**Four-wheeled security patrol robot: product brief**

**Who and why**
- Guard firms and site owners want night rounds of yards, depots and campuses done without a guard outdoors each time.
- The robot drives its round alone. Staff see, hear and speak through it from a control room.

**Volume and maker**
- 60 a year.
- We assemble and test in house, with our own machining and sheet-metal work. Regular suppliers cast, mould, form, print, extrude, coat and make circuit boards.

**Size and mass**
- At most 950 mm long, 600 mm wide and 1,100 mm high, with the cameras in any position.
- At most 85 kg ready to run.

**Driving**
- 4 km/h on level ground; turns on the spot.
- Climbs 15 degrees, and holds there if power fails.
- Passes over objects 50 mm high between its wheels.
- 6 hours per charge, 48 V system.

**Seeing**
- Day and thermal cameras at least 650 mm above ground.
- All-round turning without unwinding, at 50 degrees/s; from 25 degrees down to 80 degrees up, at 35 degrees/s.
- Range scanning over at least 180 degrees ahead.

**Payload**
- 5 kg of added instruments inside.

**Environment**
- Rain, wheel spray, 0 to 40 °C, wind to 20 m/s.

**Safety**
- A stop button halts every drive without software.
- Touching something in front or behind stops travel that way; the robot can still back off.
- One person can push a dead robot.

**Charging station (existing)**
- The robot docks nose first, guided by infrared.
- Two sprung contacts, one above the other, 27 mm apart, their middle 285 mm above ground. They stand 100 mm out from the station's face.
- The robot may stop 50 mm to either side.

**Service**
- One person with hand tools takes out battery and electronics, without a hoist.

**Design reasoning**

**What the ground asks of four wheels**

I size the drive for the full 85 kg. On 15 degrees the slope pulls with 85 · 9.81 · sin 15° = 216 N. With 250 mm tyres that is 216 · 0.125 / 4 = 6.7 N m per wheel. Turning on the spot is worse.

Steered front wheels would avoid the scrubbing. But a 78 mm wide tyre turned by 30 degrees needs 125 · sin 30° + 39 · cos 30° = 96 mm to each side of its middle, where a fixed one needs 39. With a 448 mm track that makes 640 mm overall, which is over the limit, or it takes the room out of the chassis. So the wheels are fixed and the robot skids round. I keep the wheelbase at 350 mm to make that easy: with a friction of 0.7, each wheel needs 0.7 · 834 · 175 / (4 · 224) = 114 N, or 14 N m.

A bought 200 W motor gives 0.64 N m. Through a 30:1 right-angle gearbox at 90% that is 17 N m at 100 rpm, or 1.3 m/s. The motor lies along the chassis, inside it. Its spring brake of 0.55 N m holds about 18 N m at the wheel.

There are no springs, so on rough ground two diagonal wheels may carry everything, 417 N each. A skid then adds 292 N sideways at the ground. The two 6204 bearings stand 25 mm apart, and the outer one sees 417 · 43/25 + 292 · 125/25 = 2.2 kN, against a static rating of about 6.5 kN. These loads stay in a turned 6061 housing, and the gearbox only turns the C45 axle. Both bearing seats are cut in one set-up.

**A metal skeleton under a soft skin**

The shell has fenders, wheel houses and a raised deck. Injection tools of that size make no sense for 60 a year, and laminate means hand work on every copy. I choose rotationally moulded PA6 with a 3 mm wall, in a left and a right mould half. It asks for draft, generous radii and no undercuts. A rebate round the end hatches would lock the shell in the mould, so the hatches lie on the ends with a bevelled edge.

Nylon moves with moisture, so it carries nothing that must stay true. A tub of 3 mm 5052 sheet holds wheels and bumpers. On it stand a battery floor, two frame sides and a bridge under the deck, all laser-cut and bent. The turret and pedestal shells, moulded like the body, stand on foam that 2 mm washers let squeeze from 3 to 2 mm. Their M4 screws pass 7 mm holes in the deck.

**Two things that both want the clear view**

Scanner and cameras both want to be on top. One mast with the cameras above the scanner needs either posts through the scanner's view or a scanner case that carries the head, which I estimate at 12 kg. I separate them. The lidar sits in a front turret, behind a slot that is open for about 220 degrees. The camera head stands on a rear pedestal, 20 mm ahead of the rear axle. The price is that the lidar is blind behind, and that each camera looking forward loses what lies more than 13 degrees inward, behind the turret.

Each camera has its own barrel, sawn from a 6063 profile and closed by milled caps. The daylight one has a wiper. The thermal one has a germanium window, 10 mm ahead of a 40 mm lens barrel. Clear over 32 mm, it could shade the picture's corners, so it is clear over 52 mm: even from the barrel's rim, rays up to 31 degrees off the axis pass. A sheet tower inside the pedestal carries the head. Two screwed walls close it to a box, so that the head doesn't nod on its legs.

**Turning the head and leaving it there**

Wind of 20 m/s on one barrel tilted upright gives about 11 N at 147 mm, or 1.6 N m. A geared motor with a brake could do this, but the brake would draw power whenever the head moves and would need room on both axes. A worm of 4 degrees lead holds by itself. A NEMA 17 stepper drives it through a 3:2 belt, and the wheel has 48 teeth: 0.22 · 72 · 0.4 = 6.3 N m at speed. Pan and tilt share this drive.

People will push the barrels. The bronze wheel therefore sits on a tolerance ring that slips at 14 to 20 N m. At 20 N m the worm's thrust is 20 / 0.0301 = 665 N, which sizes the plate behind its bearing. Cables run through hollow shafts, and a slip ring makes pan endless. Pins in grooves stop the tilt at -32 and 92 degrees; the controller keeps it between -30 and 90.

**Water out, air through**

The tub's ends rise 8 mm behind the shell's hem, so rain drips off outside. Hatches press 5 mm foam rings against flat aluminium frames. Two fans draw through mats in hoods that open only downward, and blow up past the battery onto the electronics. The air leaves through slots in the tub's floor, which also drain it. I reckon with 24 m³/h, which carries off 75 W at a rise of 9 K.

**Stopping, docking, pushing**

The stop button's contacts drop the motor contactor, the brake relay and the supply of the head's motors, and open the drivers' torque-off inputs. Bought safety edges on steel bumper plates block travel one way only. The main switch has a sprung position that lifts the brakes from separate cells.

The dock's contacts meet two copper strips, 136 mm long for the 50 mm of side error. The front edge stands 79 mm ahead of them, so the station's 100 mm reach leaves 21 mm free.

**Building it and getting in**

Wheel units and motors go into the tub, then battery floor and battery, then the frame. The shell comes down over it and is shimmed until the front hatch's frame, already in it, stands within 1 mm of the middle between the tray's rails. Turret, tower, pedestal and head follow.

The electronics, except the tilt's board in the head, sit on one flat tray, wired and tested on the bench. It slides in through the front hatch's opening, and only hatches, wheels and bumpers follow. Its panel sockets face down, all but one of them just inside that hatch; the pan unit's leads go to its board, just inside the rear hatch. The battery slides out through the rear one. Each hatch has sixteen screws, which is slow but keeps the foam evenly pressed.

**Where it stands against the brief**

- Driving the round alone, and seeing, hearing and speaking from the control room: to be tested on a site. Lidar, cameras, microphones, loudspeaker and radio are in the model, the software isn't.
- Size: met. It is 814 x 526 x 871 mm at rest. With the barrels tilted to about 70 degrees it is 972 mm high. Turned diagonally, the head reaches some 10 mm past the rear bumper.
- Mass: 70 kg estimated, to be weighed.
- Speed: met, 1.3 m/s, or 4.7 km/h.
- Slope, holding and turning: met on torque, 6.7 and 14 N m against 17 rated and 18 braked. With the load on two diagonal wheels, a turn takes about 28 N m from each, which only the 40 N m peak covers.
- Clearance: met, 67 mm under the lowest screw heads.
- Six hours: to be tested. 960 Wh allow 160 W. Computer, radio, sensors, fans and released brakes take about 97 W, which leaves 63 W for driving, the head's motors, lamps and losses.
- Camera height: met, 734 mm at the lowest tilt.
- Camera range and speed: met, endless pan at 60 degrees/s, and -30 to 90 degrees at 40 degrees/s.
- Scanning: met, about 220 degrees.
- Instruments: missed as to room. I allow 50 N on the tray, but its floor is full. Before release it needs a second shelf above and so a higher deck, for which 1,100 - 972 = 128 mm are free; how much it takes has to be worked out, and the centre of gravity rises, so full braking downhill must be tested for tipping.
- Rain, wheel spray and 0 to 40 °C: to be tested.
- Wind: met on torque.
- Stop button: met by the circuit.
- Touch: missed above, below and beside the edges, which feel only what they meet 110 to 136 mm above ground and within some 240 mm of the robot's middle line. There the wheels are stopped that way, but not at once. From 1.3 m/s, full braking takes 0.13 m at best, far more than a 26 mm edge can give. The lidar in front and the ultrasonic sensors behind must slow the robot near people. To be tested. Both act through software, so before release safety-rated outdoor scanners at both ends, with a safety-rated speed monitor, must hold the robot, near people, to a speed from which it stops within the edge's give, to be tested. They draw on the six hours, and their place, in front beside the dock's strips, is still to be found. By then, further safety edges must cover the full width, turret and head, and reach as low as the 50 mm objects and the slope allow. Those on the turning head also need a safety-rated pan sensor, to tell front from rear, and a slip ring with more ways.
- Pushing a dead robot: to be tested, since four gearboxes turn with it.
- Docking: met on sizes.
- Service: met for the battery, which weighs 10 kg and passes, 180 mm wide, through a frame clear over 271 mm, and on sizes for the tray. Its nose passes the front hatch's frame with 2 mm on each side, of which the shimmed shell may take 1 mm and the tray's play on its rails 0.5 mm. A tray 3 mm wider would have only 0.5 mm for both. To be tested.

None of these changes due before release is in the model yet: it still has the one tray, the present deck, safety edges and slip ring, and no safety-rated scanners, speed monitor or pan sensor.

Other weak spots are mine too. The worms lock only while friction stays above about 0.07, so they need a vibration test. The head's profile needs a die for about 8 m a year, which isn't costed.

design.py (build123d, millimetres) builds the pieces and their assembly, and ends with product, the parts list, where each made piece names the folder of its shop programs. Its other words: bodies: what moves as one, the first standing still; joins: how the copies of a body hold; joints: a tree, each at 0 in the pose drawn; stops: copies that meet at the end of a range; couples: gears, screws, belts and cables; rolls: how it runs on the floor; cables: drawn only; order: each copy with the way it comes from, and how far; show: about six seconds of the product at work; along: threaded on before the wire is fixed; carries: the load of its use; yearly: how many are made in a year; spec: the ratings, loads, sizes and flows of such a product; drives: what moves each axis; tools: tool points with their payload. Part 1 of 5:

FILE: design.py
"""Four-wheeled outdoor patrol robot: skid-steered chassis, lidar turret and twin-barrel pan-tilt head. The front looks toward -y; +x is its left side."""
import functools
import math

from build123d import *


def grid(u, v, centre=(0, 0)):
    """Four points, u and v to each side of a centre."""
    return [(centre[0] + i * u, centre[1] + j * v) for i in (1, -1) for j in (-1, 1)]


def polar(r, degrees):
    return (r * math.cos(math.radians(degrees)), r * math.sin(math.radians(degrees)))


def circle_of(d, count, start=0):
    return [polar(d / 2, start + 360 * k / count) for k in range(count)]


def both_sides(half):
    """Corners or points of one half, completed by their mirror image."""
    return [*half, *[(-c[0], *c[1:]) for c in reversed(half) if c[0]]]


def slope(degrees):
    return math.tan(math.radians(degrees))


def row(y, pitch, names):
    """Evenly spaced places by name, from left to right."""
    return {name: (pitch * ((len(names) - 1) / 2 - k), y) for k, name in enumerate(names)}


# In lists of corners, a third number is a radius or, if negative, a chamfer. Turned profiles are (radius, z).
# ---------------------------------------------------------------- fits and standards
CLEAR = {2.5: 2.9, 3: 3.4, 4: 4.5, 5: 5.5, 6: 6.6}  # clearance holes, ISO 273 medium
PITCH = {2.5: 0.45, 3: 0.5, 4: 0.7, 5: 0.8, 6: 1, 8: 1.25, 12: 1.75}
CLINCH = {3: (4.2, 6.3, 1.5), 4: (5.4, 7.9, 2), 5: (6.4, 8.7, 2), 6: (8.7, 11, 4)}  # self-clinching nuts: shank, body, height
STANDOFF_D, STANDOFF_L = 4.2, 8
TIGHT, SNUG, SLIP = 0.005, 0.003, 0.02  # on a shaft's radius: k6 bearing seat, the same on 8 mm, sliding hub
N7, K7, BONDED = -0.02, -0.008, 0.2  # on the diameter of a large and of a small bearing seat; play round a sensor or lamp that is bonded in with sealant
GASKET, FOAM, SQUEEZED = 1, 1.2, 0.8  # rubber and closed-cell foam between metal faces
THICK_FOAM, THICK_SQUEEZED, SWELL_HOLE, FOAM_GRIP = 3, 2, 7, 0.4  # foam that takes up the mouldings' warp; holes for M4 that let the nylon swell; undersize of a gasket's hole that keeps its washer
SEAL_T, SEAL_LAND, FRAME_LAND = 5, (1, 7), 7.5  # foam rings behind hatches and covers: thickness, then the ring's edges and its frame's, measured in from the shell's opening
INSERT_HOLE = 4  # heat-set M3 inserts
DOWEL_SLOT = (4.6, 4.04)  # of two 4 mm dowels, one enters a reamed hole and the other a slot that points at it
SHEET, THIN = 3, 2
EDGE_BREAK = 0.3  # brushed onto the cut edges of large sheet pieces that a hand meets
SEAT_R = (47 + N7) / 2  # for 6204 and 6005 bearings

# ---------------------------------------------------------------- chassis
TUB_X, TUB_Y, TUB_FLOOR, TUB_TOP, TUB_RAMP, TUB_END_TOP, TUB_LIP = 150, 322, 70, 188, 48, 158, 168  # the ends rise to TUB_LIP behind the body's hem, which drips clear of them
FLANGE_X, FLANGE_Y, FLOOR_Y, FLOOR_END, CORNER_SEAL_T = 174, 240, 304, 309, 6  # flanks and battery floor reach out to the shell and keep the wheels' spray out
MIDDLE_BOLTS, END_BOLTS, SPLASH_T = grid(165, 75), grid(165, 225), 1.5  # eight screws from below part frame and body from the rolling chassis
FRAME_BOLTS = MIDDLE_BOLTS + END_BOLTS
FLOOR_TOP, FRAME_Y = TUB_TOP + SHEET, 267  # the battery floor lies on the tub's flanges
TAB_X, TAB_Y, TAB_Z, TAB_SHIM, TAB_HOLE, TAB_WASHER = 174, 255, 208, 3, 9, 2  # the wheel houses pass their tabs with room to spare; shims, stacked to suit, and large holes take up the moulding's scatter
BRIDGE_Y, BRIDGE_BOLT_Z, TONGUE_X, TONGUE_Y = 265, 448, 108, 36  # behind TONGUE_Y the bridge is a tongue between the deck's switches, and lies on the cross beams
BRIDGE_BOLTS = [(54, BRIDGE_BOLT_Z), (256, BRIDGE_BOLT_Z)]  # the cross beams take these, the bridge's flanges their mirror image
BEAM_Y, BEAM_FOOT, BEAM_TAB = 116, 437, 24  # cross beams under the head's tower: the web's back from the pan axis, its lower edge, and the size of the end tabs
TRAY_Z, TRAY_X, TRAY_NOSE, TRAY_TAIL, TRAY_EAR = 364, 131.5, -276, 254, 2  # the tray is a drawer that leaves by the front hatch; its ears stop it on the rails
TRAY_FOOT, TRAY_BOLT_Y, TRAY_BOLT_Z, LOCK_AT = TRAY_Z - SHEET, 200, 349, (124.5, -250)
RAIL_X, RAIL_LIP_X, RAIL_PLAY = 120.5, 129.5, 0.5  # edges of the rail's shelf and of the lip over the tray
SIGNAL_SOCKET, POWER_SOCKET, SOCKET_FLANGE = (12, 16), (20, 24), 2  # thread and length of the keyed sockets, which look down from the tray's nose, just inside the hatch
SIGNAL_SOCKETS = {**row(-262, 20, ["satellite", "left antenna", "lidar", "nose camera", "microphone", "front hatch", "turret lamps", "pedestal lamps", "stop", "right antenna", "front edge"]),
                  **row(-243, 20, ["front left corner", "rear left corner", "left fan", "speaker", "rear edge", "battery data", "cells", "right fan", "rear right corner", "front right corner"]),
                  "rear hatch": (-7.5, 240)}
POWER_SOCKETS = row(-219, 29, ["front left motor", "rear left motor", "main switch", "battery plus", "battery minus", "strips", "rear right motor", "front right motor"])
BATTERY, BATTERY_BOLTS, TERMINAL_X, TERMINAL_Z = (180, 270, 150), grid(60, 146), 12, 120
RUNNER_X, RUNNER, RUNNER_ENDS, RUNNER_SCREW_Y = BATTERY_BOLTS[0][0], (16, 12), (-160, 305), (-110, 90, 285)  # the battery slides on them over the rear hatch's sill
BATTERY_Z, RUNNER_SCREWS = FLOOR_TOP + RUNNER[1], both_sides([(RUNNER_X, y) for y in RUNNER_SCREW_Y])
CELLS_AT, CELLS, CELL_SCREWS = (-120, 170), (34, 124, 62), [(0, -45), (0, 45)]  # the brakes' release has its own cells
WAY_Y, WAY_D = 72, 40  # cable ways beside the battery, over the motors' outlets; they pass the plugs
FLOOR_WAYS = grid(118, WAY_Y)
SLACK_X, SLACK_Z = 100, 222  # the hatches' leads hang in service loops over the battery floor
FAN_Z, FAN_HOLES, SPEAKER_Y, SPEAKER_HOLES = 128, grid(25, 25), -235, grid(24, 24)
FILTER, HOOD_DEPTH, HOOD_WALL, HOOD_EAR, HOOD_SCREW_Y = (64, 57, 10), 26, 1.5, 3, 42  # a filter mat lies outside each fan's slots, in a hood that comes off between the tyres
DUCT_X, DUCT, DUCT_WALL, DUCT_SCREW_Y = 107.8, (28, 64), 1.5, 40
DUCTS, DUCT_SCREWS, OUTLETS = both_sides([(DUCT_X, 0)]), grid(DUCT_X, DUCT_SCREW_Y), [at for y in range(228, 261, 8) for at in grid(80, y)]  # the outlets also drain the tub
EDGE_SOCKET_X, EDGE_SOCKET_Z = 90, 144  # each safety edge is plugged into the tub's end
EYE_Y, BOLT_Z, BUMPER_BOLT_X, BUMPER_SCREW_X = 303, 146, 116, [27 * (k - 2.5) for k in range(6)]
REAR_EYES, REAR_EYE_DROP = both_sides([(97, 0)]), 12  # two more eyes hang from the tub's rear ramp, this far under its knee
BUMPER_Z, BUMPER_TIP, BUMPER_R, BUMPER_ARC, EDGE_D = 123, 394, 576, 24.5, 26  # the safety edge's centre line, and half the angle that it spans
BUMPER_FLANGE = both_sides([(230, 100), (230, 139, 4), (150, 150, 20), (132, TUB_END_TOP - 0.5, 10)])  # it runs out along the wings and stiffens them
UNITS = {  # on the tray: centre, size, screws
    "Computer": ([(-70, -120)], (115, 160, 50), grid(45, 65)),
    "Router": ([(-40, 0)], (100, 70, 28), [(-38, -22), (38, 22)]),
    "Inertial unit": ([(22, 62)], (44, 44, 22), [(-14, -14), (14, 14)]),
    "Motor driver": ([(70, -161), (70, 178)], (110, 80, 36), [(-45, -30), (45, 30)]),
    "Converter 24 V": ([(88, -80)], (74, 74, 32), [(-28, -28), (28, 28)]),
    "Converter 12 V": ([(88, 80)], (74, 74, 32), [(-28, -28), (28, 28)]),
    "Contactor": ([(52, -4)], (54, 50, 40), [(-18, -16), (18, 16)]),
    "Charge relay": ([(20, -68)], (44, 50, 36), [(-14, -17), (14, 17)]),
    "Precharge resistor": ([(22, 111)], (28, 50, 16), [(-8, -18), (8, 18)]),
    "Branch fuse": ([(95, 238), (32, 238)], (60, 22, 28), [(-20, 0), (20, 0)])}  # just inside the rear hatch
CONTROLLER_AT, CONTROLLER, CONTROLLER_HOLES = (-68, 102), (120, 110), grid(55, 50)
CORNER_NAMES = ["front left", "rear left", "front right", "rear right"]
CONTROLLER_PLUGS = {"supply": (-45, 48), "stop": (-30, 48), "release": (-16, 48), "cells": (-7, 48), **{f"{name} brake": (2 + 9 * k, 48) for k, name in enumerate(CORNER_NAMES)}, "contactor": (38, 48),
                    **{name: (52, 38 - 8 * k) for k, name in enumerate(["left fan", "right fan", "turret lamps", "pedestal lamps", "front edge", "rear edge", "dock"])}, "computer": (51, -19), "drivers": (48, -30),
                    "head": (-50, -6), "front hatch": (-42, -48), "rear hatch": (-25, -48), **{f"{name} corner": (12 * k - 11, -48) for k, name in enumerate(CORNER_NAMES)}, "inertial unit": (38, -48)}
AXIS_PLUGS = {"bus in": (-36, 24), "bus out": (-16, 24), "video": (3, 24), "zoom": (21, 24), "thermal": (38, 24),
              "home": (-40, -24), "encoder": (-26, -24), "motor": (13, -24), "lamp": (26, -24), "wiper": (39, -24)}
AXIS_BOARD, AXIS_BOARD_HOLES, PAN_BOARD_AT, BOARD_T = (110, 60), grid(51, 26), (-72, 218), 1.6  # the pan unit's leads are plugged to its board through the rear hatch

# ---------------------------------------------------------------- wheel unit: z runs outward from the tub's side
TYRE_D, TYRE_W, TYRE_MID, AXLE_Y, AXLE_Z = 250, 78, 74, 175, 125
HOUSING_BOLTS, GEARBOX_BOLTS, HOUSING_FLANGE = circle_of(88, 6), circle_of(70, 4, 45), 10
INNER_BEARING, OUTER_BEARING, CLIP_GROOVE, AXLE_SEAL, HUB_BACK, HUB_FACE = 24, 49, (24.75, 1.85), 66, 76, 92  # 6204 bearings, DIN 472 groove
WHEEL_HOUSING = [(25.02, -2.5, -0.4), (28, -2.5, -0.5), (28, 0), (52, 0, -0.5), (52, HOUSING_FLANGE, -1), (29, HOUSING_FLANGE), (29, 73, -1), (SEAT_R, 73, -0.8),
                 (SEAT_R, INNER_BEARING), (20.5, INNER_BEARING), (20.5, 1), (25.02, 1)]  # takes the gearbox's 50 mm spigot
AXLE = [(0, 20), (7, 20), (7, 2, -0.5), (16, 2, -0.5), (16, INNER_BEARING - 2, -0.5), (14, INNER_BEARING - 2), (14, INNER_BEARING, -0.5), (10 + TIGHT, INNER_BEARING), (10 + TIGHT, 64), (10 - SLIP, 65), (10 - SLIP, HUB_FACE - 0.5, -0.5),
        (6, HUB_FACE - 0.5), (6, 113, -1.2), (1.45, 113), (0, 110.5)]
WASHER_T, KEY_Z, KEY_L = 4, 83.5, 14  # DIN 6885 key 6 x 6
COUPLING_KEYWAY = 5.06  # 5 D10, the sliding fit of DIN 6885, since the gearbox is pushed in blind
BEAD_R, RIM_R, RIM_BACK, RIM_FACE, RIM_RING_T, RIM_BOLTS = 60, 74, 42, 111, 4, circle_of(112, 4, 20)
RIM = [(52, RIM_BACK, -0.5), (BEAD_R, RIM_BACK, -1), (BEAD_R, 106), (RIM_R, 106, -1), (RIM_R, RIM_FACE, -1.5), (63, RIM_FACE), (57, 103), (24, 98), (15, 98, -0.5), (15, HUB_FACE),
       (10, HUB_FACE, -0.5), (10, HUB_BACK, -0.5), (52, HUB_BACK)]
SPOKE, SPOKE_W, WINDOW_R = [polar(17, 95), polar(36, 30), polar(58, 0)], 9, (23, 51.5)

# ---------------------------------------------------------------- body shell
WALL, TRIM, BODY_EDGE, FORMED_R = 3, 4, 6, 3.5  # TRIM: what the router takes off a moulding's open end
BODY_X, SKIRT_X, WAIST_Z = 170, 139, 330  # the side curves in below the waist, toward SKIRT_X at z = 100
HEM_Z, DECK_Z, DECK_Y, LEAN = 160, 475, 285, 8  # both end faces lean back by LEAN degrees
FENDER_X, FENDER_LEAN, FENDER_END, FENDER_EDGE, FENDER_ROOT, ARCH_R, ARCH_LIP, ARCH_DRAFT, HOUSE_X = 262, 5, 317, 8, 14, 129, 6, 2, TAB_X + TAB_SHIM + WALL
FENDER = [(-FENDER_END, 100), (-FENDER_END, 222, 50), (-240, 284, 45), (-236, 327, 26), (-297, 370, 14), (-264, 406, 16), (-40, 367, 300), (62, 368, 170), (222, 462, 25),
          (252, 460, 16), (290, 430, 14), (212, 350, 45), (211, 286, 40), (FENDER_END, 220, 55), (FENDER_END, 100)]
HATCH_W, HATCH_H, HATCH_R, HATCH_DROP = 314, 294, 40, 155  # its centre lies HATCH_DROP down the end face
HATCH_SCREWS = both_sides([(0, 140), (114, 140), (150, 101), (150, 7), (150, -87), (114, -133), (0, -133)])
HEM_SCREWS = both_sides([(35, -141), (104, -141)])
LEDGE, SILL, LEDGE_HOLES = 14, 19, [(6, HATCH_SCREWS), (5, HEM_SCREWS)]  # the end wall runs on behind each hatch as a ledge, which the hatch is screwed down on
HATCH_LIFT, HATCH_BEVEL = WALL, 1.5  # a rebate would lock the body in its two-part mould, so the hatches lie on the ends, with a bevelled edge
FRAME_R, FRAME_FACE = 48, -WALL - 0.1  # the frames of hatches and covers are bedded in sealant on the moulding's uneven inside
FRAME_BACK, SEAL_BACK = FRAME_FACE - SHEET, (FRAME_FACE - SEAL_T) / 2  # a foam ring is drawn at its free thickness, midway between frame and lid, which squeeze it by 38%
DOCK_Y, DOCK_Z, CARRIER, STRIP, STRIP_PITCH, STRIP_SCREW_X = -327, 285, (146, 58, 12), (136, 20, 10), 27, 45
STRIP_SCREWS, TERMINAL_D, TERMINAL_HOLE, TERMINAL_FLANGE_D, TERMINAL_FLANGE = grid(STRIP_SCREW_X, STRIP_PITCH / 2), 7, 7.2, 14, 2
RECESS, FRONT_RECESSES, REAR_RECESS, SONAR_V, REAR_SONARS = (38, 17, 3.5), both_sides([(104, 80)]), (0, -68), -99, both_sides([(99, 62)])
CORNER_X, CORNER_W, CORNER_DEPTH, CORNERS = 213, 34, 50, [(-228, 321, 38), (226, 388, 30)]  # recesses in the fenders: y of the back, z, height
ANTENNA_Y, ANTENNA_Z, ANTENNA_HOLE = -150, 391, 16.4  # N bulkhead
ANTENNAS = both_sides([(214, ANTENNA_Y)])
KEY_AT, DOME_AT, STOP_AT = (132, 175), (131, 246), (-131, 243)
FRAME_TOP, FOOT_Z, STOP_WASHER_D = DECK_Z - WALL, DECK_Z + THICK_SQUEEZED, 12  # turret and pedestal stand on gaskets, and on washers that set their squeeze
UPSTAND, UPSTAND_H, DRAIN_W = (190, 98), 10, 6  # under the turret the deck rises round its window, and what gets in leaves by a gap in the gasket

# ---------------------------------------------------------------- turret and pedestal
TURRET_Y, TURRET_R, TURRET_BACK, TURRET_TOP, TURRET_FACE, TURRET_KNEE, TURRET_HEEL = -226, 85, -140, 850, -254, (-140, 625), (-98, 535)
TURRET_SIDE = [(-279, FOOT_Z), (-279, 486), (TURRET_FACE, 545, 30), (TURRET_FACE, 618, 8), (-320, 678), (-320, TURRET_TOP), (TURRET_BACK, TURRET_TOP, 4), (*TURRET_KNEE, 10), (*TURRET_HEEL, 10), (-62, 490, 6), (-62, FOOT_Z)]
WING_X, WING = 165, [(165, 490, 4), (130, 522, 20), (0, 540)]  # the turret's foot
WING_Y, FOOT_PLATE_X, FOOT_PLATE_T, FOOT_PLATE_L = -187, WING_X - WALL - 0.2, 8, 116
WING_SCREWS, SKIRT_SCREW_Y, SKIRT_SCREW_Z = both_sides([(122, WING_Y + v) for v in (-45, 0, 45)]), (WING_Y - 47, WING_Y + 47), FOOT_Z + WALL + FOOT_PLATE_T / 2
SLOT_Z, SLOT_H, SLOT_R, SLOT_BACK, BAY_D, SEAT_D, SEAT_T = 755, 70, 14, -195, 148, 140, 4
POST_TOP, SEAT_Z, SPACER_D, SPACER_HOLE = SLOT_Z - WALL, SLOT_Z + THICK_SQUEEZED, 8, 11  # the slot's closed floor lies between the posts and the seat's gasket, and slides round the spacers
LIDAR_WAY, LIDAR_WAY_D, SEAT_GROOVE = (0, 20), 24, (50, 56)  # the lidar's lead passes within a foam ring, which lies in a groove between these radii
CAP_Z, CAP_SCREW_X, CAP_SCREW_Z = SLOT_Z + SLOT_H - SLOT_R - TRIM, 60, 797
POD_X, POD_Z, POD_D, POD_FRONT, POD_BACK = 90, 718, 32, -258, -145
PLATE, PLATE_Z, PLATE_SCREWS, GRILLE, GRILLE_Z, GRILLE_DEPTH = (80, 55, 1.5), 588, grid(35, 23), both_sides([(15, -9, 2), (9, 9, 2)]), 693, 1.5
NOSE_Z = 515
ACCESS_D, CORD_D, PLUG_L, WING_PLUG, PEDESTAL_PLUG = 8.5, 9.5, 19, (522.8, 8), (510, 60)  # driver holes, and the height and slope of their plugs' tops
POST_X, POST_Y, POST_W, POST_FOOT, POST_LIP, POST_HOLES = 62, -208, 76, 76, 18, (-26, 26)  # lidar posts
SEAT_BOLTS, LIDAR_BOLTS = [(i * 38, v) for i in (1, -1) for v in (-12, POST_Y - TURRET_Y)], circle_of(122, 3, -90)
PAN_Y, PEDESTAL_X, PEDESTAL_FOOT_X, PEDESTAL_TOP, COLLAR_TOP, NECK_HOLE = 155, 80, 98, 635, 669, 105
PEDESTAL_SIDE = [(34, FOOT_Z), (34, 488, 6), (47.5, 508, 20), (52.5, 611, 8), (112, PEDESTAL_TOP, 10), (205, PEDESTAL_TOP, 10), (261, 603, 8), (272, 535, 20), (280, 495, 10), (280, FOOT_Z)]
PEDESTAL_EDGE, COLLAR_CHAMFER, BAR_Y, BAR_L, BAR_T, BAR_SCREW_Y = 5, 28, 150, 184, 6, (-50, 50)  # a bar lies in each side of the pedestal's foot
PEDESTAL_SCREWS, COVER, COVER_Z, COVER_SCREWS, MARKER_X, MARKER_Z = grid(88, 38, (0, BAR_Y)), (148, 84, SHEET), 562, grid(67, 35), 66, 581
COVER_WINDOW, COVER_HOLE = (120, 70, 12), 5
DECK_HOLES = [(SWELL_HOLE, WING_SCREWS + PEDESTAL_SCREWS), (19.4, [KEY_AT]), (12.4, [DOME_AT]), (22.3, [STOP_AT])]  # 22.3: IEC 60947-5-1 button hole
TOWER_X, TOWER_Y, TOWER_TOP, TOWER_FEET = 70, 80, 600, grid(58, 94, (0, PAN_Y))
TOWER_WINDOW_Z, WALL_SCREWS = 540, both_sides([(55, z) for z in (494, 536, 578)])  # two screwed walls close the tower to a box

# ---------------------------------------------------------------- worm drive, the same for pan and tilt: z runs from the mounting face along the wheel's axis
MODULE, TEETH, WORM_D, WORM_Z, MOTOR_Z, FACE_W, BACKLASH = 1.25, 48, 18, 22, 67, 12, 0.05  # 0.1 degree of play
HELIX = math.degrees(math.asin(MODULE / WORM_D))  # 4 degrees: it locks itself
LEAD, WHEEL_R = math.pi * MODULE / math.cos(math.radians(HELIX)), TEETH * MODULE / math.cos(math.radians(HELIX)) / 2
WORM_Y = round(WHEEL_R + WORM_D / 2, 2)
CHEEK, BRACKET_X, BRACKET_FOOT, WORM_L, BELT_X = 22, 34, 7, 26, 46
BRACKET_BOLTS, PLATE_BOLTS, HOME_BOLT = [(24, 59), (-24, 59)], [(48, 6), (30, 38)], (-37, 0)
BRACKET_PINS, BRACKET_PIN_L = [(13, 59), (-13, 59)], 16  # two dowels fix the worm's distance from the wheel
WORM_SHIM = 0.5  # a stack of DIN 988 shims, picked on the bench so that the motor plate preloads the worm's bearings by 0.02
WORM_BEARING = BRACKET_X - WORM_SHIM - 7
WORM = [(0, -CHEEK - 7), (4 + SNUG, -CHEEK - 7, -0.5), (4 + SNUG, -CHEEK), (5.75, -CHEEK), (5.75, -WORM_L / 2), (WORM_D / 2 + MODULE, -WORM_L / 2, -1), (WORM_D / 2 + MODULE, WORM_L / 2, -1),
        (5.75, WORM_L / 2), (5.75, WORM_BEARING), (4 + SNUG, WORM_BEARING), (4 + SNUG, BRACKET_X + 1), (4 - SLIP, BRACKET_X + 2), (4 - SLIP, 58, -0.5), (1.45, 58), (0, 55.5)]
HUB_R, HUB_Z, HUB_SCREW_Z, MAGNET_SEAT = 18, 9, 5, 15.8  # the spacer is fast on the shaft and carries the home magnet, so a slipped axis finds its zero again
HUB_SPACER = [(12.53, -3), (14.4, -3), (14.4, 1), (HUB_R, 1, -0.3), (HUB_R, HUB_Z, -0.3), (12.53, HUB_Z, -0.3)]
CLUTCH_R, CLUTCH_Z, CLUTCH_W = 11.75, 12.5, 12  # groove for a tolerance ring 25 x 12: it grips the wheel, and lets it slip from 14 N m on
SMALL_PULLEY, LARGE_PULLEY = 20, 30  # teeth, GT2
STEPPER_BOLTS = grid(15.5, 15.5)  # NEMA 17

# ---------------------------------------------------------------- pan axis: z from the top of the head tower
NECK_TOP, HEAD_FLOOR, FLOOR_T, UPPER_BEARING, PAN_SEAL, DOWEL_R = 79, 81, 8, 48, 71, 19
PAN_BASE = [(21, -2.5), (30, -2.5, -0.5), (30, 0), (72, 0, -0.5), (72, 10, -1), (50, 10), (50, NECK_TOP, -1), (31, NECK_TOP, -0.8), (31, PAN_SEAL), (27, PAN_SEAL), (27, 66), (SEAT_R, 66, -0.8), (SEAT_R, 0), (21, 0)]
PAN_BOLTS, RING_BOLTS, RING_Z, RING_SCREWS = grid(44, 44), [(9, -58), (-9, -58)], -56, [(9.5, 0), (-9.5, 0)]
ROTOR_D, DRIVE_RING_Z, DRIVE_RING_T = 7, -38, 6  # the slip ring's rotor floats in the spindle's bore, in a ring of foam
SPINDLE = [(6.5, -41, -0.5), (12.5 - SLIP, -41, -1), (12.5 - SLIP, -2), (12.5 + TIGHT, -1), (12.5 + TIGHT, UPPER_BEARING + 12), (15, UPPER_BEARING + 12), (15, 67), (25, 67, -1),
           (25, HEAD_FLOOR, -0.5), (12.5 - SLIP, HEAD_FLOOR), (12.5 - SLIP, 100, -1), (6.5, 100, -0.5)]  # both ends M25 x 1.5 for KMK 5 nuts
SPINDLE_RELIEFS, SPINDLE_GROOVE = [(11.3, -32.5, 2.5), (11.3, 87.5, 2.5)], (CLUTCH_R, -SHEET - CLUTCH_Z - CLUTCH_W, CLUTCH_W)

# ---------------------------------------------------------------- head: y and z from the tilt axis
TILT_Z, HEAD_X, SIDE_X, MOUNT_X, HEAD_WALL = 799, 68, 75, 59, 4
HEAD_BOTTOM, HEAD_BACK = TOWER_TOP + HEAD_FLOOR - TILT_Z, -113
HEAD = [(HEAD_BACK, HEAD_BOTTOM, 10), (73, HEAD_BOTTOM, 12), (73, -61, 6), (94, -33, 60), (94, 72, 74), (-37, 72, 60), (-93, 56, 6), (-108, 38, 5), (HEAD_BACK, -6, 5)]
SIDE_SCREWS = [(-106, -111), (66, -111), (87, -8), (53, 56), (-28, 65), (-102, 28)]
SIDE_PINS, SIDE_PIN_OUT, SIDE_PIN_DEPTH, SIDE_BOSS_D = [(66, -80), (-68, 56)], 4, 4.5, 7  # two dowels locate each side plate, which stands on bosses through its gasket
SERVICE, SERVICE_Z, SERVICE_SCREWS, VENT_AT = (56, 56, 1.5), -74, grid(23.5, 23.5), (55, -98)
HEAD_BOARD_AT, SHAFT_END, SHAFT_BORE, SHAFT_WAY_X, SHAFT_WAY, SHAFT_FLAT = (-76, -48), 105, 16, -44, (15, 24), 11.5  # bore and way pass the leads' plugs
TILT_STOPS, STOP_PIN_R, STOP_PIN_D, STOP_PIN_L, STOP_GROOVE = (-32, 92), 24, 5, 16, (6, 3)  # a pin in each arm runs in a groove of the head's side, which ends 2 degrees past the working range
SHOULDER_X = -MOUNT_X - 2.6  # 0.4 short of the floating bearing
NOSE_X, NOSE_R, SOCKET_R = 98, 10.7, 10.75  # each end is stepped down, so that its O-ring 19 x 1.5 passes the arm's slit bore untouched
SHAFT_NOSE = [(12.5 - SLIP, NOSE_X, -0.5), (NOSE_R, NOSE_X), (NOSE_R, SHAFT_END, -0.3), (SHAFT_BORE / 2, SHAFT_END, -0.5)]
NOSE_GROOVES, SHAFT_GROOVE = [(9.55, way * 101.5 - 1, 2) for way in (1, -1)], (CLUTCH_R, MOUNT_X - CLUTCH_Z - CLUTCH_W, CLUTCH_W)
TILT_SHAFT = [*[(r, -z, *more) for r, z, *more in SHAFT_NOSE[::-1]], (12.5 - SLIP, SHOULDER_X), (14.3, SHOULDER_X), (14.3, MOUNT_X - WORM_Z - FACE_W / 2), (12.5 - SLIP, MOUNT_X - WORM_Z - FACE_W / 2), *SHAFT_NOSE]
BARREL_X, TUBE_R, CAP_R, TUBE_Y, REAR_CAP_L, FRONT_CAP_T, HOOD_ANGLE = 147, 58, 62, 119, 35, 10, 14
CAP_SCREWS, ARM_SCREWS, ARM_T = both_sides([(46.5, 26), (43, -36)]), grid(27, 7, (0, -12)), 12
ARM_EAR, ARM_TOP, ARM_SLIT, PINCH_Y = 16, 22, 1.5, SHAFT_FLAT + 2.6  # the pinch screw lies along the shaft's flat
SOCKET_DEPTH, SOCKET_STEP, SOCKET_LEAD, BARREL_RIB, CAP_RIM = SHAFT_END - BARREL_X + TUBE_R, 9.5, 0.6, 19, (4, 2)
SHIELD_R, SHIELD_T, SHIELD_SCREW_Y = 59.5, 1.5, (-100, -86, 86, 100)
WINDOW_D, LAMP_Y, LAMP_Z, LAMP_SCREW_Y, GLAND_Y = 72, (10, 97), -92, (2, 105), -24
SLED_Z, SLED_SCREWS, CAMERA_SCREW_Y = -30, [(12, -45), (-12, -45)], (30, 80)
FLOOR_RIB_Z, SLED_LEG_Y, TAIL_SCREW_Y, TAIL_HOLE, TAIL_SINK = -52, 20, 11.5, 4, (7, 2)  # the sled's tail stands on the barrel's floor rib; its screw lies under the lamp's foot
LENS_D, LENS_T = 56, 2  # the thermal camera's window, in a black ring
WIPER_AT, WIPER_L, WIPER_PARK, WIPER_SWEEP = (42, -18), 46, 106, 85  # the blade's middle passes the window's
LEAF_T, LEAF_W, LEAF_Z, LEAF_RISE, LEAF_FREE = 0.4, 4, 16, 2.5, 5  # the arm is a leaf spring, bent LEAF_FREE degrees further than it sits: 1 N on the blade
BLADE_L, BLADE_PIN_Z = 44, 14.4


# ================================================================ sketches and features
def level(z):
    return Plane.XY.offset(z)


def side(x):
    """A plane that looks along +x; its sketch has y and z."""
    return Plane.YZ.offset(x)


def front(y):
    """A plane that looks along -y; its sketch has x and z."""
    return Plane.XZ.offset(-y)


def facing(point, way):
    """An upright plane that looks that way; its sketch has the way to the right and z."""
    return Plane(point, x_dir=(-way[1], way[0], 0), z_dir=way)


def figure(plane, corners, inset=0):
    """A sketch through corners, drawn inset smaller all round."""
    points = [Vector(*c[:2]) for c in corners]
    hand = math.copysign(1, sum(a.cross(b).Z for a, b in zip(points, points[1:] + points[:1])))
    turns = []
    for k, corner in enumerate(corners):
        come, go = (points[k] - points[k - 1]).normalized(), (points[(k + 1) % len(points)] - points[k]).normalized()
        turn, size = math.atan2(come.cross(go).Z, come.dot(go)), corner[2] if len(corner) > 2 else 0
        tip = points[k] + (Vector(-come.Y, come.X) - come * math.tan(turn / 2)) * inset * hand
        run = max(size - inset * hand * math.copysign(1, turn), 0) * math.tan(abs(turn) / 2) if size > 0 else -size
        turns.append((tip - come * run, come if size > 0 else None, tip + go * run))
    with BuildSketch(plane) as sketch:
        with BuildLine():
            for k, (start, heading, end) in enumerate(turns):
                if (start - turns[k - 1][2]).length > 1e-6:
                    Line(turns[k - 1][2], start)
                if (end - start).length > 1e-6:
                    Line(start, end) if heading is None else TangentArc(start, end, tangent=heading)
        make_face()
    return sketch.sketch


def folded(plane, line, t, r=0):
    """The section of a sheet, t thick to the left of a line, bent at an inside radius of r or else t."""
    points, near, far, r = [Vector(*p) for p in line], [], [], r or t
    for k, point in enumerate(points):
        come = (point - points[k - 1] if k else points[1] - point).normalized()
        go = (points[k + 1] - point).normalized() if k + 1 < len(points) else come
        turn = math.atan2(come.cross(go).Z, come.dot(go))
        across = point + (Vector(-come.Y, come.X) - come * math.tan(turn / 2)) * t
        near.append((point.X, point.Y, (r + t if turn > 0 else r) * (abs(turn) > 1e-6)))
        far.append((across.X, across.Y, (r if turn > 0 else r + t) * (abs(turn) > 1e-6)))
    return figure(plane, near + far[::-1])


def pad(plane, w, h, r=0, at=((0, 0),)):
    """A sketch of rectangles with corner radius r."""
    with BuildSketch(plane) as sketch:
        with Locations(*at):
            if not r:
                Rectangle(w, h)
            elif 2 * r < min(w, h):
                RectangleRounded(w, h, r)
            else:
                SlotOverall(max(w, h), min(w, h), rotation=90 * (h > w))
    return sketch.sketch


def discs(plane, d, at=((0, 0),)):
    with BuildSketch(plane) as sketch:
        with Locations(*at):
            Circle(d / 2)
    return sketch.sketch


def dowel_slot(plane, pins):
    """The slot for the second of two dowels, along the line from the first."""
    (u0, v0), (u1, v1) = pins
    with BuildSketch(plane) as sketch:
        with Locations((u1, v1)):
            SlotOverall(*DOWEL_SLOT, rotation=math.degrees(math.atan2(v1 - v0, u1 - u0)))
    return sketch.sketch


def hexagon(plane, across):
    with BuildSketch(plane) as sketch:
        RegularPolygon(across / 2, 6, major_radius=False)
    return sketch.sketch


def cut(sketch, amount, both=False):
    extrude(sketch, amount, both=both, mode=Mode.SUBTRACT)


def turned(profile, mode=Mode.ADD):
    revolve(figure(Plane.XZ, profile), Axis.Z, mode=mode)


def lathe_part(profile):
    with BuildPart() as part:
        turned(profile)
    return part.part


def groove(r0, r1, z, width):
    turned([(r0, z), (r1, z), (r1, z + width), (r0, z + width)], Mode.SUBTRACT)


def break_edges(body, t, size):
    """Chamfers the cut edges on both faces of a sheet, t thick; a size of 0 leaves it as the laser does."""
    if size:
        normals = {}
        for face in body.faces():
            for edge in face.edges():
                normals.setdefault(edge, []).append(face.normal_at(edge @ 0.5))
        chamfer([edge for edge, (a, b) in normals.items() if a.get_angle(b) > 30 and abs(edge.length - t) > 0.001], size)


def tapped(plane, d, at, depth):
    """Blind threads against the plane's normal (with it, if depth is negative); the drill goes two pitches further."""
    cut(discs(plane, d, at), -depth)
    cut(discs(plane, round(d - PITCH[d], 2), at), -depth - math.copysign(2 * PITCH[d], depth))


def aim(point, way):
    """The place of a screw or fitting whose head looks that way."""
    return Location(Plane(point, z_dir=way))


def on(plane, points, lift=0, flip=False):
    """Places at points of a plane, lift above it."""
    return [Location(plane) * Location((u, v, lift), (180 * flip, 0, 0)) for u, v in points]


# ================================================================ shell: rotationally moulded nylon, routed and painted
def end_face(way):
    """The sloping face at the front (-1) or rear (1), with its origin in the middle of the hatch."""
    run, rise = polar(1, LEAN)
    return Plane((0, way * (DECK_Y + HATCH_DROP * rise), DECK_Z - HATCH_DROP * run), x_dir=(-way, 0, 0), z_dir=(0, way * run, rise))


def hatch_outline(plane, inset):
    return pad(plane, HATCH_W - 2 * inset, HATCH_H - 2 * inset, HATCH_R - inset)


def hatch_window(plane, inset=0, lean=0):
    """The opening within a hatch's ledge; lean shortens it to what is seen from the end."""
    return pad(plane, HATCH_W - 2 * (LEDGE + inset), polar(HATCH_H - LEDGE - SILL - 2 * inset, lean)[0], HATCH_R - LEDGE - inset, [(0, (SILL - LEDGE) / 2)])


def hatch_opening(way):
    """The window on an upright plane through the ledge's middle."""
    return hatch_window(facing(end_face(way).offset(-WALL / 2).origin, (0, way, 0)), lean=LEAN)


def upstand(size, y, inset=0):
    """A raised pad on a patch of the deck, round at its root and its top."""
    deck, (w, length) = level(DECK_Z - inset), size
    with BuildPart() as rise:
        extrude(pad(deck, w + 20, length + 20, 0, [(0, y)]), -WALL)
        extrude(pad(deck, w - 2 * inset, length - 2 * inset, 12 - inset, [(0, y)]), UPSTAND_H)
        fillet(rise.faces().filter_by(Plane.XY).sort_by(Axis.Z)[1].inner_wires()[0].edges(), 3 + inset)
        fillet(rise.edges().group_by(Axis.Z)[-1], 5 - inset)
    return rise.part


def hollowed(skin):
    """The wall that forms in a mould of that skin."""
    add(skin(0))
    add(skin(WALL), mode=Mode.SUBTRACT)


@functools.cache
def body_skin(inset):
    """The body with its fenders and wheel houses as one closed solid, inset below the outer surface."""
    foot, axles = 120, [(-AXLE_Y, AXLE_Z), (AXLE_Y, AXLE_Z)]
    flank = Plane((FENDER_X, 0, HEM_Z), x_dir=(0, 1, 0), z_dir=(1, 0, slope(FENDER_LEAN)))
    with BuildPart() as skin:
        with BuildSketch(Plane.XZ):
            with BuildLine():
                Polyline((SKIRT_X - inset, 100), (0, 100), (0, 520), (BODY_X - inset, 520), (BODY_X - inset, WAIST_Z))
                TangentArc((BODY_X - inset, WAIST_Z), (SKIRT_X - inset, 100), tangent=(0, -1))
            make_face()
        extrude(amount=400, both=True)
        ends = both_sides([(DECK_Y + (DECK_Z - foot + inset) * slope(LEAN), foot - inset), (DECK_Y, DECK_Z, BODY_EDGE + 1)])
        extrude(figure(side(0), ends, inset), 300, mode=Mode.INTERSECT)
        fillet([e for e in skin.edges() if e.center().X > SKIRT_X - 5 and e.center().Z > foot + 5 and (e.center().Z > WAIST_Z + 1 or abs(e.center().Y) > 1)], BODY_EDGE - inset)
        base = flank.offset(-FENDER_EDGE - 0.1)
        rim = figure(base, [(y, (z - base.origin.Z) / base.y_dir.Z, *r) for y, z, *r in FENDER], inset)
        with BuildPart() as fender:
            extrude(rim, FENDER_EDGE + 0.1 - inset, dir=flank.z_dir)
            fillet([e for e in fender.faces().sort_by(SortBy.AREA)[-2:].sort_by(Axis.X)[-1].edges() if e.center().Z > 110], FENDER_EDGE - inset)
            extrude(rim, 150, dir=(-1, 0, 0))
            split(bisect_by=level(foot), keep=Keep.TOP)
        fillet([e for e in skin.edges(Select.NEW) if e.center().Z > foot + 1], FENDER_ROOT + inset)
        mouth = ARCH_R + ARCH_LIP + inset * math.sqrt(2)
        with Locations(*on(flank, [(y, (z - HEM_Z) / flank.y_dir.Z) for y, z in axles])):
            add(lathe_part([(0, -12), (mouth - 12, -12), (mouth + 2, 2), (0, 2)]), rotation=(0, 0, -90), mode=Mode.SUBTRACT)
        with Locations(*on(side(0), axles)):  # wheel houses
            add(lathe_part([(0, HOUSE_X - inset), (ARCH_R + inset, HOUSE_X - inset, 6 + inset), (ARCH_R + inset + (300 - HOUSE_X + inset) * slope(ARCH_DRAFT), 300), (0, 300)]), rotation=(0, 0, -90), mode=Mode.SUBTRACT)
        split(bisect_by=level(HEM_Z - TRIM), keep=Keep.TOP)
        mirror(about=Plane.YZ)
        add(upstand(UPSTAND, POST_Y, inset))
    return skin.part


def deck_windows():
    """Ways for the lidar's posts and the head's tower."""
    return pad(level(DECK_Z), 2 * POST_FOOT + 26, POST_W + 10, 6, [(0, POST_Y)]) + pad(level(DECK_Z), 2 * TOWER_X + 10, 212, 6, [(0, PAN_Y)])


def corner_window(k, inset=0, hands=(1, -1)):
    """The front (0) or rear (1) recesses in the fenders, drawn on their back plane."""
    y, z, height = CORNERS[k]
    return pad(facing((0, y, z), (0, math.copysign(1, y), 0)), CORNER_W - 2 * inset, height - 2 * inset, 5.2 - inset, [(hand * CORNER_X, 0) for hand in hands])


def corner_cup(k):
    """Lines a recess and holds its range sensor."""
    with BuildPart() as cup:
        extrude(corner_window(k, 0.2, [0]), CORNER_DEPTH)
        cut(corner_window(k, 2, [0]), CORNER_DEPTH)
        extrude(corner_window(k, 0.2, [0]), 4)
        cut(discs(Plane(corner_window(k, 0, [0]).face()), 8 + BONDED), 4)
        extrude(figure(side(0), FENDER), CORNER_W, both=True, mode=Mode.INTERSECT)
    return cup.part


def make_front_cup():
    return corner_cup(0)


def make_rear_cup():
    return corner_cup(1)


def make_body():
    with BuildPart() as body:
        hollowed(body_skin)
        split(bisect_by=level(HEM_Z), keep=Keep.TOP)
        for k, way in enumerate((-1, 1)):
            cut(hatch_opening(way), 24, both=True)
            for d, points in LEDGE_HOLES:
                cut(discs(end_face(way), d, points), -WALL)
            cut(corner_window(k), CORNER_DEPTH)
        cut(deck_windows(), UPSTAND_H, both=True)
        for d, points in DECK_HOLES:
            cut(discs(level(DECK_Z), d, points), -WALL)
        cut(discs(level(ANTENNA_Z), ANTENNA_HOLE, ANTENNAS), -14)
        cut(discs(side(0), TAB_HOLE, both_sides([(TAB_Y, TAB_Z)])), HOUSE_X, both=True)
    return body.part


def fender_top():
    """The slope in degrees of the fender under the antennas, and its height there."""
    (y0, z0, _), (y1, z1, _) = FENDER[5:7]
    return math.degrees(math.atan2(z1 - z0, y1 - y0)), z0 + (z1 - z0) * (ANTENNA_Y - y0) / (y1 - y0)


def make_antenna_seat():
    """A bevelled washer on the fender."""
    angle, z = fender_top()
    with BuildPart() as seat:
        extrude(discs(level(0), 30) - discs(level(0), ANTENNA_HOLE), -10)
        split(bisect_by=Plane((0, 0, z - ANTENNA_Z), z_dir=(0, -slope(angle), 1)), keep=Keep.TOP)
    return seat.part


def make_antenna_backing():
    """Lies under the fender, upside down, and spreads a knock on the antenna."""
    angle, z = fender_top()
    bevel = Plane((0, 0, z - ANTENNA_Z), x_dir=(1, 0, 0), z_dir=(0, -slope(angle), 1))
    with BuildPart() as backing:
        extrude(pad(bevel, 38, 80, 8), 4)
        cut(discs(level(0), 30), 10)
        add(make_antenna_seat())
        cut(discs(level(0), ANTENNA_HOLE), -10)
    return backing.part


def make_hatch_frame():
    """Lies behind the body's ledge, which the hatch's screws clamp between it and the hatch, and gives the seal a flat seat."""
    with BuildPart() as frame:
        extrude(pad(level(0), HATCH_W, HATCH_H, FRAME_R) - hatch_window(level(0), FRAME_LAND), SHEET)
        cut(discs(level(0), CLINCH[4][0], HATCH_SCREWS) + discs(level(0), CLINCH[3][0], HEM_SCREWS), SHEET)
    return frame.part


def seal_ring(window):
    """A narrow, thick ring of foam within the shell's opening: the shell's wall sets its squeeze, and its force is too small to bow the lid."""
    with BuildPart() as seal:
        extrude(window(level(0), SEAL_LAND[0]) - window(level(0), SEAL_LAND[1]), SEAL_T)
    return seal.part


def make_hatch_seal():
    return seal_ring(hatch_window)


def dock_face():
    """The upright face of the charging boss, in the front hatch's own coordinates."""
    return Plane(Location(end_face(-1).offset(HATCH_LIFT)).inverse() * Location(facing((0, DOCK_Y, DOCK_Z), (0, -1, 0))))


def emboss(face, size, height, draft, inset, at=((0, 0),)):
    """A boss that falls away from a face or, with a negative height, a pocket in it; size is width, length and corner radius at the face."""
    way = math.copysign(1, height)
    less = way * inset * slope(45 - draft / 2)
    top, bottom = [(face.offset(-inset - drop), *[v + 2 * (way * drop * slope(draft) - less) for v in size[:2]], size[2] + way * drop * slope(draft) - less) for drop in (0, abs(height))]
    for point in at:
        loft([pad(*top, [point]), pad(*bottom, [point])], mode=Mode.ADD if height > 0 else Mode.SUBTRACT)


def round_rims(part, face, inset, spots, reach):
    """Rounds the edges in a face that lie within reach of these spots."""
    flat = lambda e: all(abs(face.to_local_coords(e @ t).Z + inset) < 1e-4 for t in (0, 0.5, 1))
    near = lambda e: any((face.to_local_coords(e @ 0.5) - Vector(*spot)).length < reach for spot in spots)
    fillet([e for e in part.edges() if flat(e) and near(e)], FORMED_R - inset)


def hatch_skin(recesses, inset, dock=False):
    """What lies under a hatch's outer face (z = 0), inset below it. At an inset of one wall it is the forming tool."""
    with BuildPart() as skin:
        extrude(pad(level(-inset), HATCH_W + 20, HATCH_H + 20), inset - 30)
        emboss(level(0), RECESS, -6, 5, inset, recesses)
        round_rims(skin, level(0), inset, recesses, 30)
        if dock:
            w, h, t = CARRIER
            emboss(dock_face(), (w + 22, h + 22, 15), 26, 28, inset)
            emboss(dock_face(), (w + 5.4, h + 5.4, 10), -t, 11, inset)
            round_rims(skin, dock_face(), inset, [(0, 0)], 100)
            extrude(discs(level(11 - inset), 29 - 2 * inset * slope(42.5), [(0, SONAR_V)]), -12, taper=-5)
            round_rims(skin, level(11), inset, [(0, SONAR_V)], 20)
    return skin.part


def hatch_holes(recesses):
    return [(8 + BONDED, recesses), (CLEAR[4], HATCH_SCREWS), (CLEAR[3], HEM_SCREWS)]


def hatch_blank(recesses, dock=False):
    """Features that both hatches share."""
    hollowed(lambda inset: hatch_skin(recesses, inset, dock))
    loft([hatch_outline(level(z), inset) for z, inset in ((-30, 0), (-HATCH_BEVEL, 0), (0, HATCH_BEVEL), (30, HATCH_BEVEL))], ruled=True, mode=Mode.INTERSECT)
    for d, points in hatch_holes(recesses):
        cut(discs(level(0), d, points), -10)


def make_front_hatch():
    with BuildPart() as hatch:
        hatch_blank(FRONT_RECESSES, dock=True)
        cut(discs(dock_face(), TERMINAL_HOLE, STRIP_SCREWS), -20)
        cut(discs(level(11), 16 + BONDED, [(0, SONAR_V)]), -WALL)
    return hatch.part


def make_rear_hatch():
    with BuildPart() as hatch:
        hatch_blank([REAR_RECESS])
        cut(discs(level(0), 34 + BONDED, REAR_SONARS), -WALL)
    return hatch.part


def make_strip_carrier():
    w, h, t = CARRIER
    with BuildPart() as carrier:
        extrude(pad(level(0), w, h, 8), -t)
        cut(pad(level(0), STRIP[0] + 0.3, STRIP[1] + 0.3, 6, [(0, STRIP_PITCH / 2), (0, -STRIP_PITCH / 2)]), 1 - STRIP[2])
        cut(discs(level(0), TERMINAL_HOLE, STRIP_SCREWS), -t)
    return carrier.part


def make_charging_strip():
    with BuildPart() as strip:
        extrude(pad(level(0), *STRIP[:2], 6), -STRIP[2])
        tapped(level(-STRIP[2]), 4, both_sides([(STRIP_SCREW_X, 0)]), -7.2)
    return strip.part


TERMINAL_DEPTH = CARRIER[2] + WALL + THICK_SQUEEZED  # from the carrier's face to the terminals' flanges
TERMINAL_L = TERMINAL_DEPTH + 1 - STRIP[2]
STRIP_TERMINAL = [(CLEAR[4] / 2, -TERMINAL_L), (TERMINAL_D / 2, -TERMINAL_L, -0.3), (TERMINAL_D / 2, 0), (TERMINAL_FLANGE_D / 2, 0),
                  (TERMINAL_FLANGE_D / 2, TERMINAL_FLANGE), (CLEAR[4] / 2, TERMINAL_FLANGE)]


def make_strip_terminal():
    """Stands on the strip's back, so that the screw clamps the lead's lug on metal alone; its flange holds hatch and carrier through its seal."""
    with BuildPart() as terminal:
        turned(STRIP_TERMINAL)
    return terminal.part


def make_terminal_seal():
    """Squeezed between a terminal's flange and the hatch, it closes the hole and draws the carrier into its pocket."""
    with BuildPart() as seal:
        extrude(discs(level(0), TERMINAL_FLANGE_D) - discs(level(0), TERMINAL_D - FOAM_GRIP), THICK_FOAM)
    return seal.part

@functools.cache
def turret_skin(inset):
    """The turret with its foot, lamp pods and lidar slot as one closed solid."""
    with BuildPart() as skin:
        foot = DECK_Z - 20
        extrude(pad(level(foot), 2 * (TURRET_R - inset), 400, 0, [(0, TURRET_Y + 200)]), 420)
        extrude(discs(level(foot), 2 * (TURRET_R - inset), [(0, TURRET_Y)]), 420)
        extrude(figure(front(-360), both_sides([(WING_X, foot - inset), *WING]), inset), -400)
        fillet([e for e in skin.edges() if 515 < e.center().Z < 545 and abs(e.center().X) < TURRET_R + 1 and -330 < e.center().Y < 30 and all(-330 < v.Y < 45 for v in e.vertices())], 18 + inset)
        with BuildPart() as pods:
            extrude(discs(front(POD_FRONT + inset), POD_D - 2 * inset, both_sides([(POD_X, POD_Z)])), POD_FRONT - POD_BACK + 2 * inset)
            fillet(pods.edges().filter_by(GeomType.CIRCLE), 6 - inset)
        fillet([e for e in skin.edges(Select.NEW) if abs(e.center().Z - POD_Z) < POD_D], 2 + inset)
        extrude(figure(side(-200), TURRET_SIDE, inset), 400, mode=Mode.INTERSECT)
        cut(pad(side(0), 200 + 2 * inset, SLOT_H + 2 * inset, SLOT_R + inset, [(SLOT_BACK - 100, SLOT_Z + SLOT_H / 2)]), 100, both=True)
        with Locations((0, TURRET_Y, SLOT_Z)):
            add(lathe_part([(0, -inset), (BAY_D / 2 + inset, -inset, inset), (BAY_D / 2 + inset, SLOT_H + inset), (0, SLOT_H + inset)]), mode=Mode.SUBTRACT)
    return skin.part


def nose_face():
    (y0, z0), (y1, z1, _) = TURRET_SIDE[1:3]
    return Plane((0, y0 + (y1 - y0) * (NOSE_Z - z0) / (z1 - z0), NOSE_Z), x_dir=(1, 0, 0), z_dir=(0, z0 - z1, y1 - y0))


def back_face():
    """The sloping back of the turret, which holds its cover."""
    (y0, z0), (y1, z1) = TURRET_HEEL, TURRET_KNEE
    return Plane((0, (y0 + y1) / 2, (z0 + z1) / 2), x_dir=(-1, 0, 0), z_dir=(0, z1 - z0, y0 - y1))


def grille_face():
    return facing((0, TURRET_Y - TURRET_R, GRILLE_Z), (0, -1, 0))


def slot_floor():
    return Plane((0, TURRET_Y, SLOT_Z))


def cover_window(plane, inset=0):
    w, h, r = COVER_WINDOW
    return pad(plane, w - 2 * inset, h - 2 * inset, r - inset)


def turret_window():
    return pad(level(FOOT_Z), 200, 178, 10, [(0, -179)])


def make_turret():
    with BuildPart() as turret:
        hollowed(turret_skin)
        split(bisect_by=level(CAP_Z), keep=Keep.BOTTOM)
        cut(turret_window(), WALL + 0.5)
        cut(cover_window(back_face()), -WALL - 0.5)
        cut(figure(grille_face().offset(-GRILLE_DEPTH), GRILLE, -0.2), 4)
        for face, d, points, depth in turret_holes():
            cut(discs(face, d, points), -depth)
    return turret.part


def turret_holes():
    """Face, diameter, places and depth of each group of drilled holes."""
    return [(level(DECK_Z + 55), ACCESS_D, WING_SCREWS, 42), (level(FOOT_Z + 4), SWELL_HOLE, WING_SCREWS, 5), (nose_face(), 36.4, [(0, 0)], 4), (grille_face(), 10.1, [(0, 0)], 4),
            (front(POD_FRONT), 12 + BONDED, both_sides([(POD_X, POD_Z)]), 4), (front(TURRET_FACE), INSERT_HOLE, [(u, PLATE_Z + v) for u, v in PLATE_SCREWS], 4), (back_face(), COVER_HOLE, COVER_SCREWS, 4),
            (slot_floor(), SPACER_HOLE, SEAT_BOLTS, 4), (slot_floor(), LIDAR_WAY_D, [LIDAR_WAY], 4),
            (facing((0, TURRET_BACK, 0), (0, 1, 0)), 3.2, both_sides([(CAP_SCREW_X, CAP_SCREW_Z)]), 4),
            *[(facing((hand * WING_X, 0, 0), (hand, 0, 0)), CLEAR[3], [(hand * y, SKIRT_SCREW_Z) for y in SKIRT_SCREW_Y], 4) for hand in (1, -1)]]


def foot_section(inner, outer, t):
    """Its bevel clears the moulding's inside corner."""
    return figure(front(0), [(inner, 0), (outer, 0, -1.5), (outer, t), (inner, t)])


FOOT_PLATE, FOOT_BAR = (110, FOOT_PLATE_X, FOOT_PLATE_T), (78, PEDESTAL_FOOT_X - WALL - 0.2, BAR_T)


def foot_slots():
    """They let the plate go with the turret's skirt as the nylon swells."""
    return pad(level(FOOT_PLATE_T), SWELL_HOLE, CLEAR[4], CLEAR[4] / 2, [(x, y - WING_Y) for x, y in WING_SCREWS[:3]])


def make_foot_plate():
    """Lies in the turret's foot and spreads the screws' force."""
    with BuildPart() as plate:
        extrude(foot_section(*FOOT_PLATE), FOOT_PLATE_L / 2, both=True)
        cut(foot_slots(), -FOOT_PLATE_T)
        tapped(side(FOOT_PLATE_X), 3, [(y - WING_Y, FOOT_PLATE_T / 2) for y in SKIRT_SCREW_Y], 9)
    return plate.part


def make_foot_bar():
    """Lies in the pedestal's foot and spreads the screws' force along its gasket."""
    with BuildPart() as bar:
        extrude(foot_section(*FOOT_BAR), BAR_L / 2, both=True)
        cut(discs(level(0), CLEAR[4], [(x, y - BAR_Y) for x, y in PEDESTAL_SCREWS[:2]]), BAR_T)
        tapped(side(FOOT_BAR[1]), 3, [(y, BAR_T / 2) for y in BAR_SCREW_Y], 9)
    return bar.part


def foot_gasket(outline, width, window, screws):
    """Lies on the deck under a side outline; its holes hold the stop washers."""
    (y0, z), y1 = outline[0], outline[-1][0]
    with BuildPart() as gasket:
        extrude(pad(level(0), width - 1, y1 - y0 - 1, 2, [(0, (y0 + y1) / 2)]), THICK_FOAM)
        cut(Location((0, 0, -z)) * window + discs(level(0), STOP_WASHER_D - FOAM_GRIP, screws), THICK_FOAM)
    return gasket.part


def make_turret_gasket():
    drain = pad(level(FOOT_Z), DRAIN_W, 80, 0, [(0, TURRET_SIDE[-1][0])])
    return foot_gasket(TURRET_SIDE, 2 * WING_X, turret_window() + drain, WING_SCREWS)


def make_pedestal_gasket():
    return foot_gasket(PEDESTAL_SIDE, 2 * PEDESTAL_FOOT_X, pedestal_window(), PEDESTAL_SCREWS)


def cord_plug(angle):
    """Keeps the rain out of a driver hole; its top falls toward +x."""
    with BuildPart() as plug:
        extrude(discs(level(-PLUG_L), CORD_D), 2 * PLUG_L)
        split(bisect_by=Plane((0, 0, 0), z_dir=(slope(angle), 0, 1)), keep=Keep.BOTTOM)
    return plug.part


def make_wing_plug():
    return cord_plug(WING_PLUG[1])


def make_pedestal_plug():
    return cord_plug(PEDESTAL_PLUG[1])


def make_lidar_cap():
    lugs = both_sides([(CAP_SCREW_X, TURRET_BACK - WALL - 5.1)])
    with BuildPart() as cap:
        hollowed(turret_skin)
        split(bisect_by=level(CAP_Z), keep=Keep.TOP)
        extrude(pad(level(CAP_SCREW_Z - 6), 18, 10, 2, lugs), TURRET_TOP - CAP_SCREW_Z + 4)
        cut(discs(front(TURRET_BACK - WALL), 2.3, both_sides([(CAP_SCREW_X, CAP_SCREW_Z)])), 11)
    return cap.part


def collar_outline(z, width, inset):
    half, land = width / 2, width / 2 - COLLAR_CHAMFER
    return figure(level(z), [(u, PAN_Y + v, 8) for u, v in both_sides([(land, -half), (half, -land), (half, land), (land, half)])], inset)


@functools.cache
def pedestal_skin(inset):
    with BuildPart() as skin:
        extrude(figure(side(-120), PEDESTAL_SIDE, inset), 240)
        extrude(figure(front(0), both_sides([(PEDESTAL_FOOT_X, 440), (PEDESTAL_FOOT_X, 488, 10), (PEDESTAL_X, 535, 30), (PEDESTAL_X, 700)]), inset), -300, mode=Mode.INTERSECT)
        flanks = [e for e in skin.edges() if abs(e.center().X) > 50 and e.center().Z > FOOT_Z + inset + 0.1 and (e.center().Z > 590 or abs(e.center().Y - PAN_Y) > 90)]
        fillet(flanks, PEDESTAL_EDGE - inset)
        loft([collar_outline(605, 144, inset), collar_outline(COLLAR_TOP - inset, 126 + 0.28 * inset, inset)])
        fillet(skin.edges(Select.NEW), 2 + inset)
    return skin.part


def pedestal_face(way):
    """The pedestal's front (-1), with the cover, or its back (1), with the marker lamps."""
    (y0, z0, *_), (y1, z1, *_) = PEDESTAL_SIDE[2:4] if way < 0 else PEDESTAL_SIDE[7:5:-1]
    z = COVER_Z if way < 0 else MARKER_Z
    return Plane((0, y0 + (y1 - y0) * (z - z0) / (z1 - z0), z), x_dir=(-way, 0, 0), z_dir=(0, way * (z1 - z0), way * (y0 - y1)))


def pedestal_window():
    return pad(level(FOOT_Z), 2 * TOWER_X + 10, 210, 5, [(0, PAN_Y + 1)])


def pedestal_holes():
    return [(level(DECK_Z + 62), ACCESS_D, PEDESTAL_SCREWS, 50), (level(FOOT_Z + 4), CLEAR[4], PEDESTAL_SCREWS, 5), (pedestal_face(1), 12 + BONDED, both_sides([(MARKER_X, 0)]), 4),
            (pedestal_face(-1), COVER_HOLE, COVER_SCREWS, 4),
            *[(facing((hand * PEDESTAL_FOOT_X, BAR_Y, FOOT_Z + WALL + BAR_T / 2), (hand, 0, 0)), CLEAR[3], [(y, 0) for y in BAR_SCREW_Y], 4) for hand in (1, -1)]]


def make_pedestal():
    with BuildPart() as pedestal:
        hollowed(pedestal_skin)
        cut(discs(level(COLLAR_TOP), NECK_HOLE, [(0, PAN_Y)]), -WALL - 0.5)
        cut(pedestal_window(), WALL + 0.5)
        cut(cover_window(pedestal_face(-1)), -WALL - 0.5)
        for face, d, points, depth in pedestal_holes():
            cut(discs(face, d, points), -depth)
    return pedestal.part


def make_cover():
    with BuildPart() as cover:
        extrude(pad(level(0), *COVER[:2], 6), COVER[2])
        cut(discs(level(0), CLEAR[3], COVER_SCREWS), COVER[2])
    return cover.part


def make_cover_frame():
    """Lies behind a cover's window, and gives its gasket a flat seat."""
    with BuildPart() as frame:
        extrude(pad(level(0), COVER[0] - 2, COVER[1], 6) - cover_window(level(0), FRAME_LAND), SHEET)
        cut(discs(level(0), CLINCH[3][0], COVER_SCREWS), SHEET)
    return frame.part


def make_cover_gasket():
    return seal_ring(cover_window)


def make_name_plate():
    with BuildPart() as plate:
        extrude(pad(level(0), *PLATE[:2], 3), PLATE[2])
        cut(discs(level(0), CLEAR[3], PLATE_SCREWS), PLATE[2])
    return plate.part


def make_grille():
    with BuildPart() as grille:
        extrude(figure(level(0), GRILLE), 1)
        cut(pad(level(0), 13, 1.5, 0.75, [(0, -4), (0, 0), (0, 4)]), 1)
    return grille.part


BEZEL, BEZEL_NOTCHES, NOTCH_W, NOTCH_Z = [(18, 0), (26, 0), (26, 3), (22, 7), (18, 7)], circle_of(50, 4, 45), 3, 3  # M36 x 1 inside; notches for a pin spanner


def make_bezel():
    with BuildPart() as bezel:
        turned(BEZEL)
        cut(discs(level(NOTCH_Z), NOTCH_W, BEZEL_NOTCHES), 4)
    return bezel.part


def make_glare_disc():
    with BuildPart() as disc:
        extrude(discs(level(0), SEAT_D) - discs(level(0), 108), 3)  # the lidar's top stands in its middle
    return disc.part
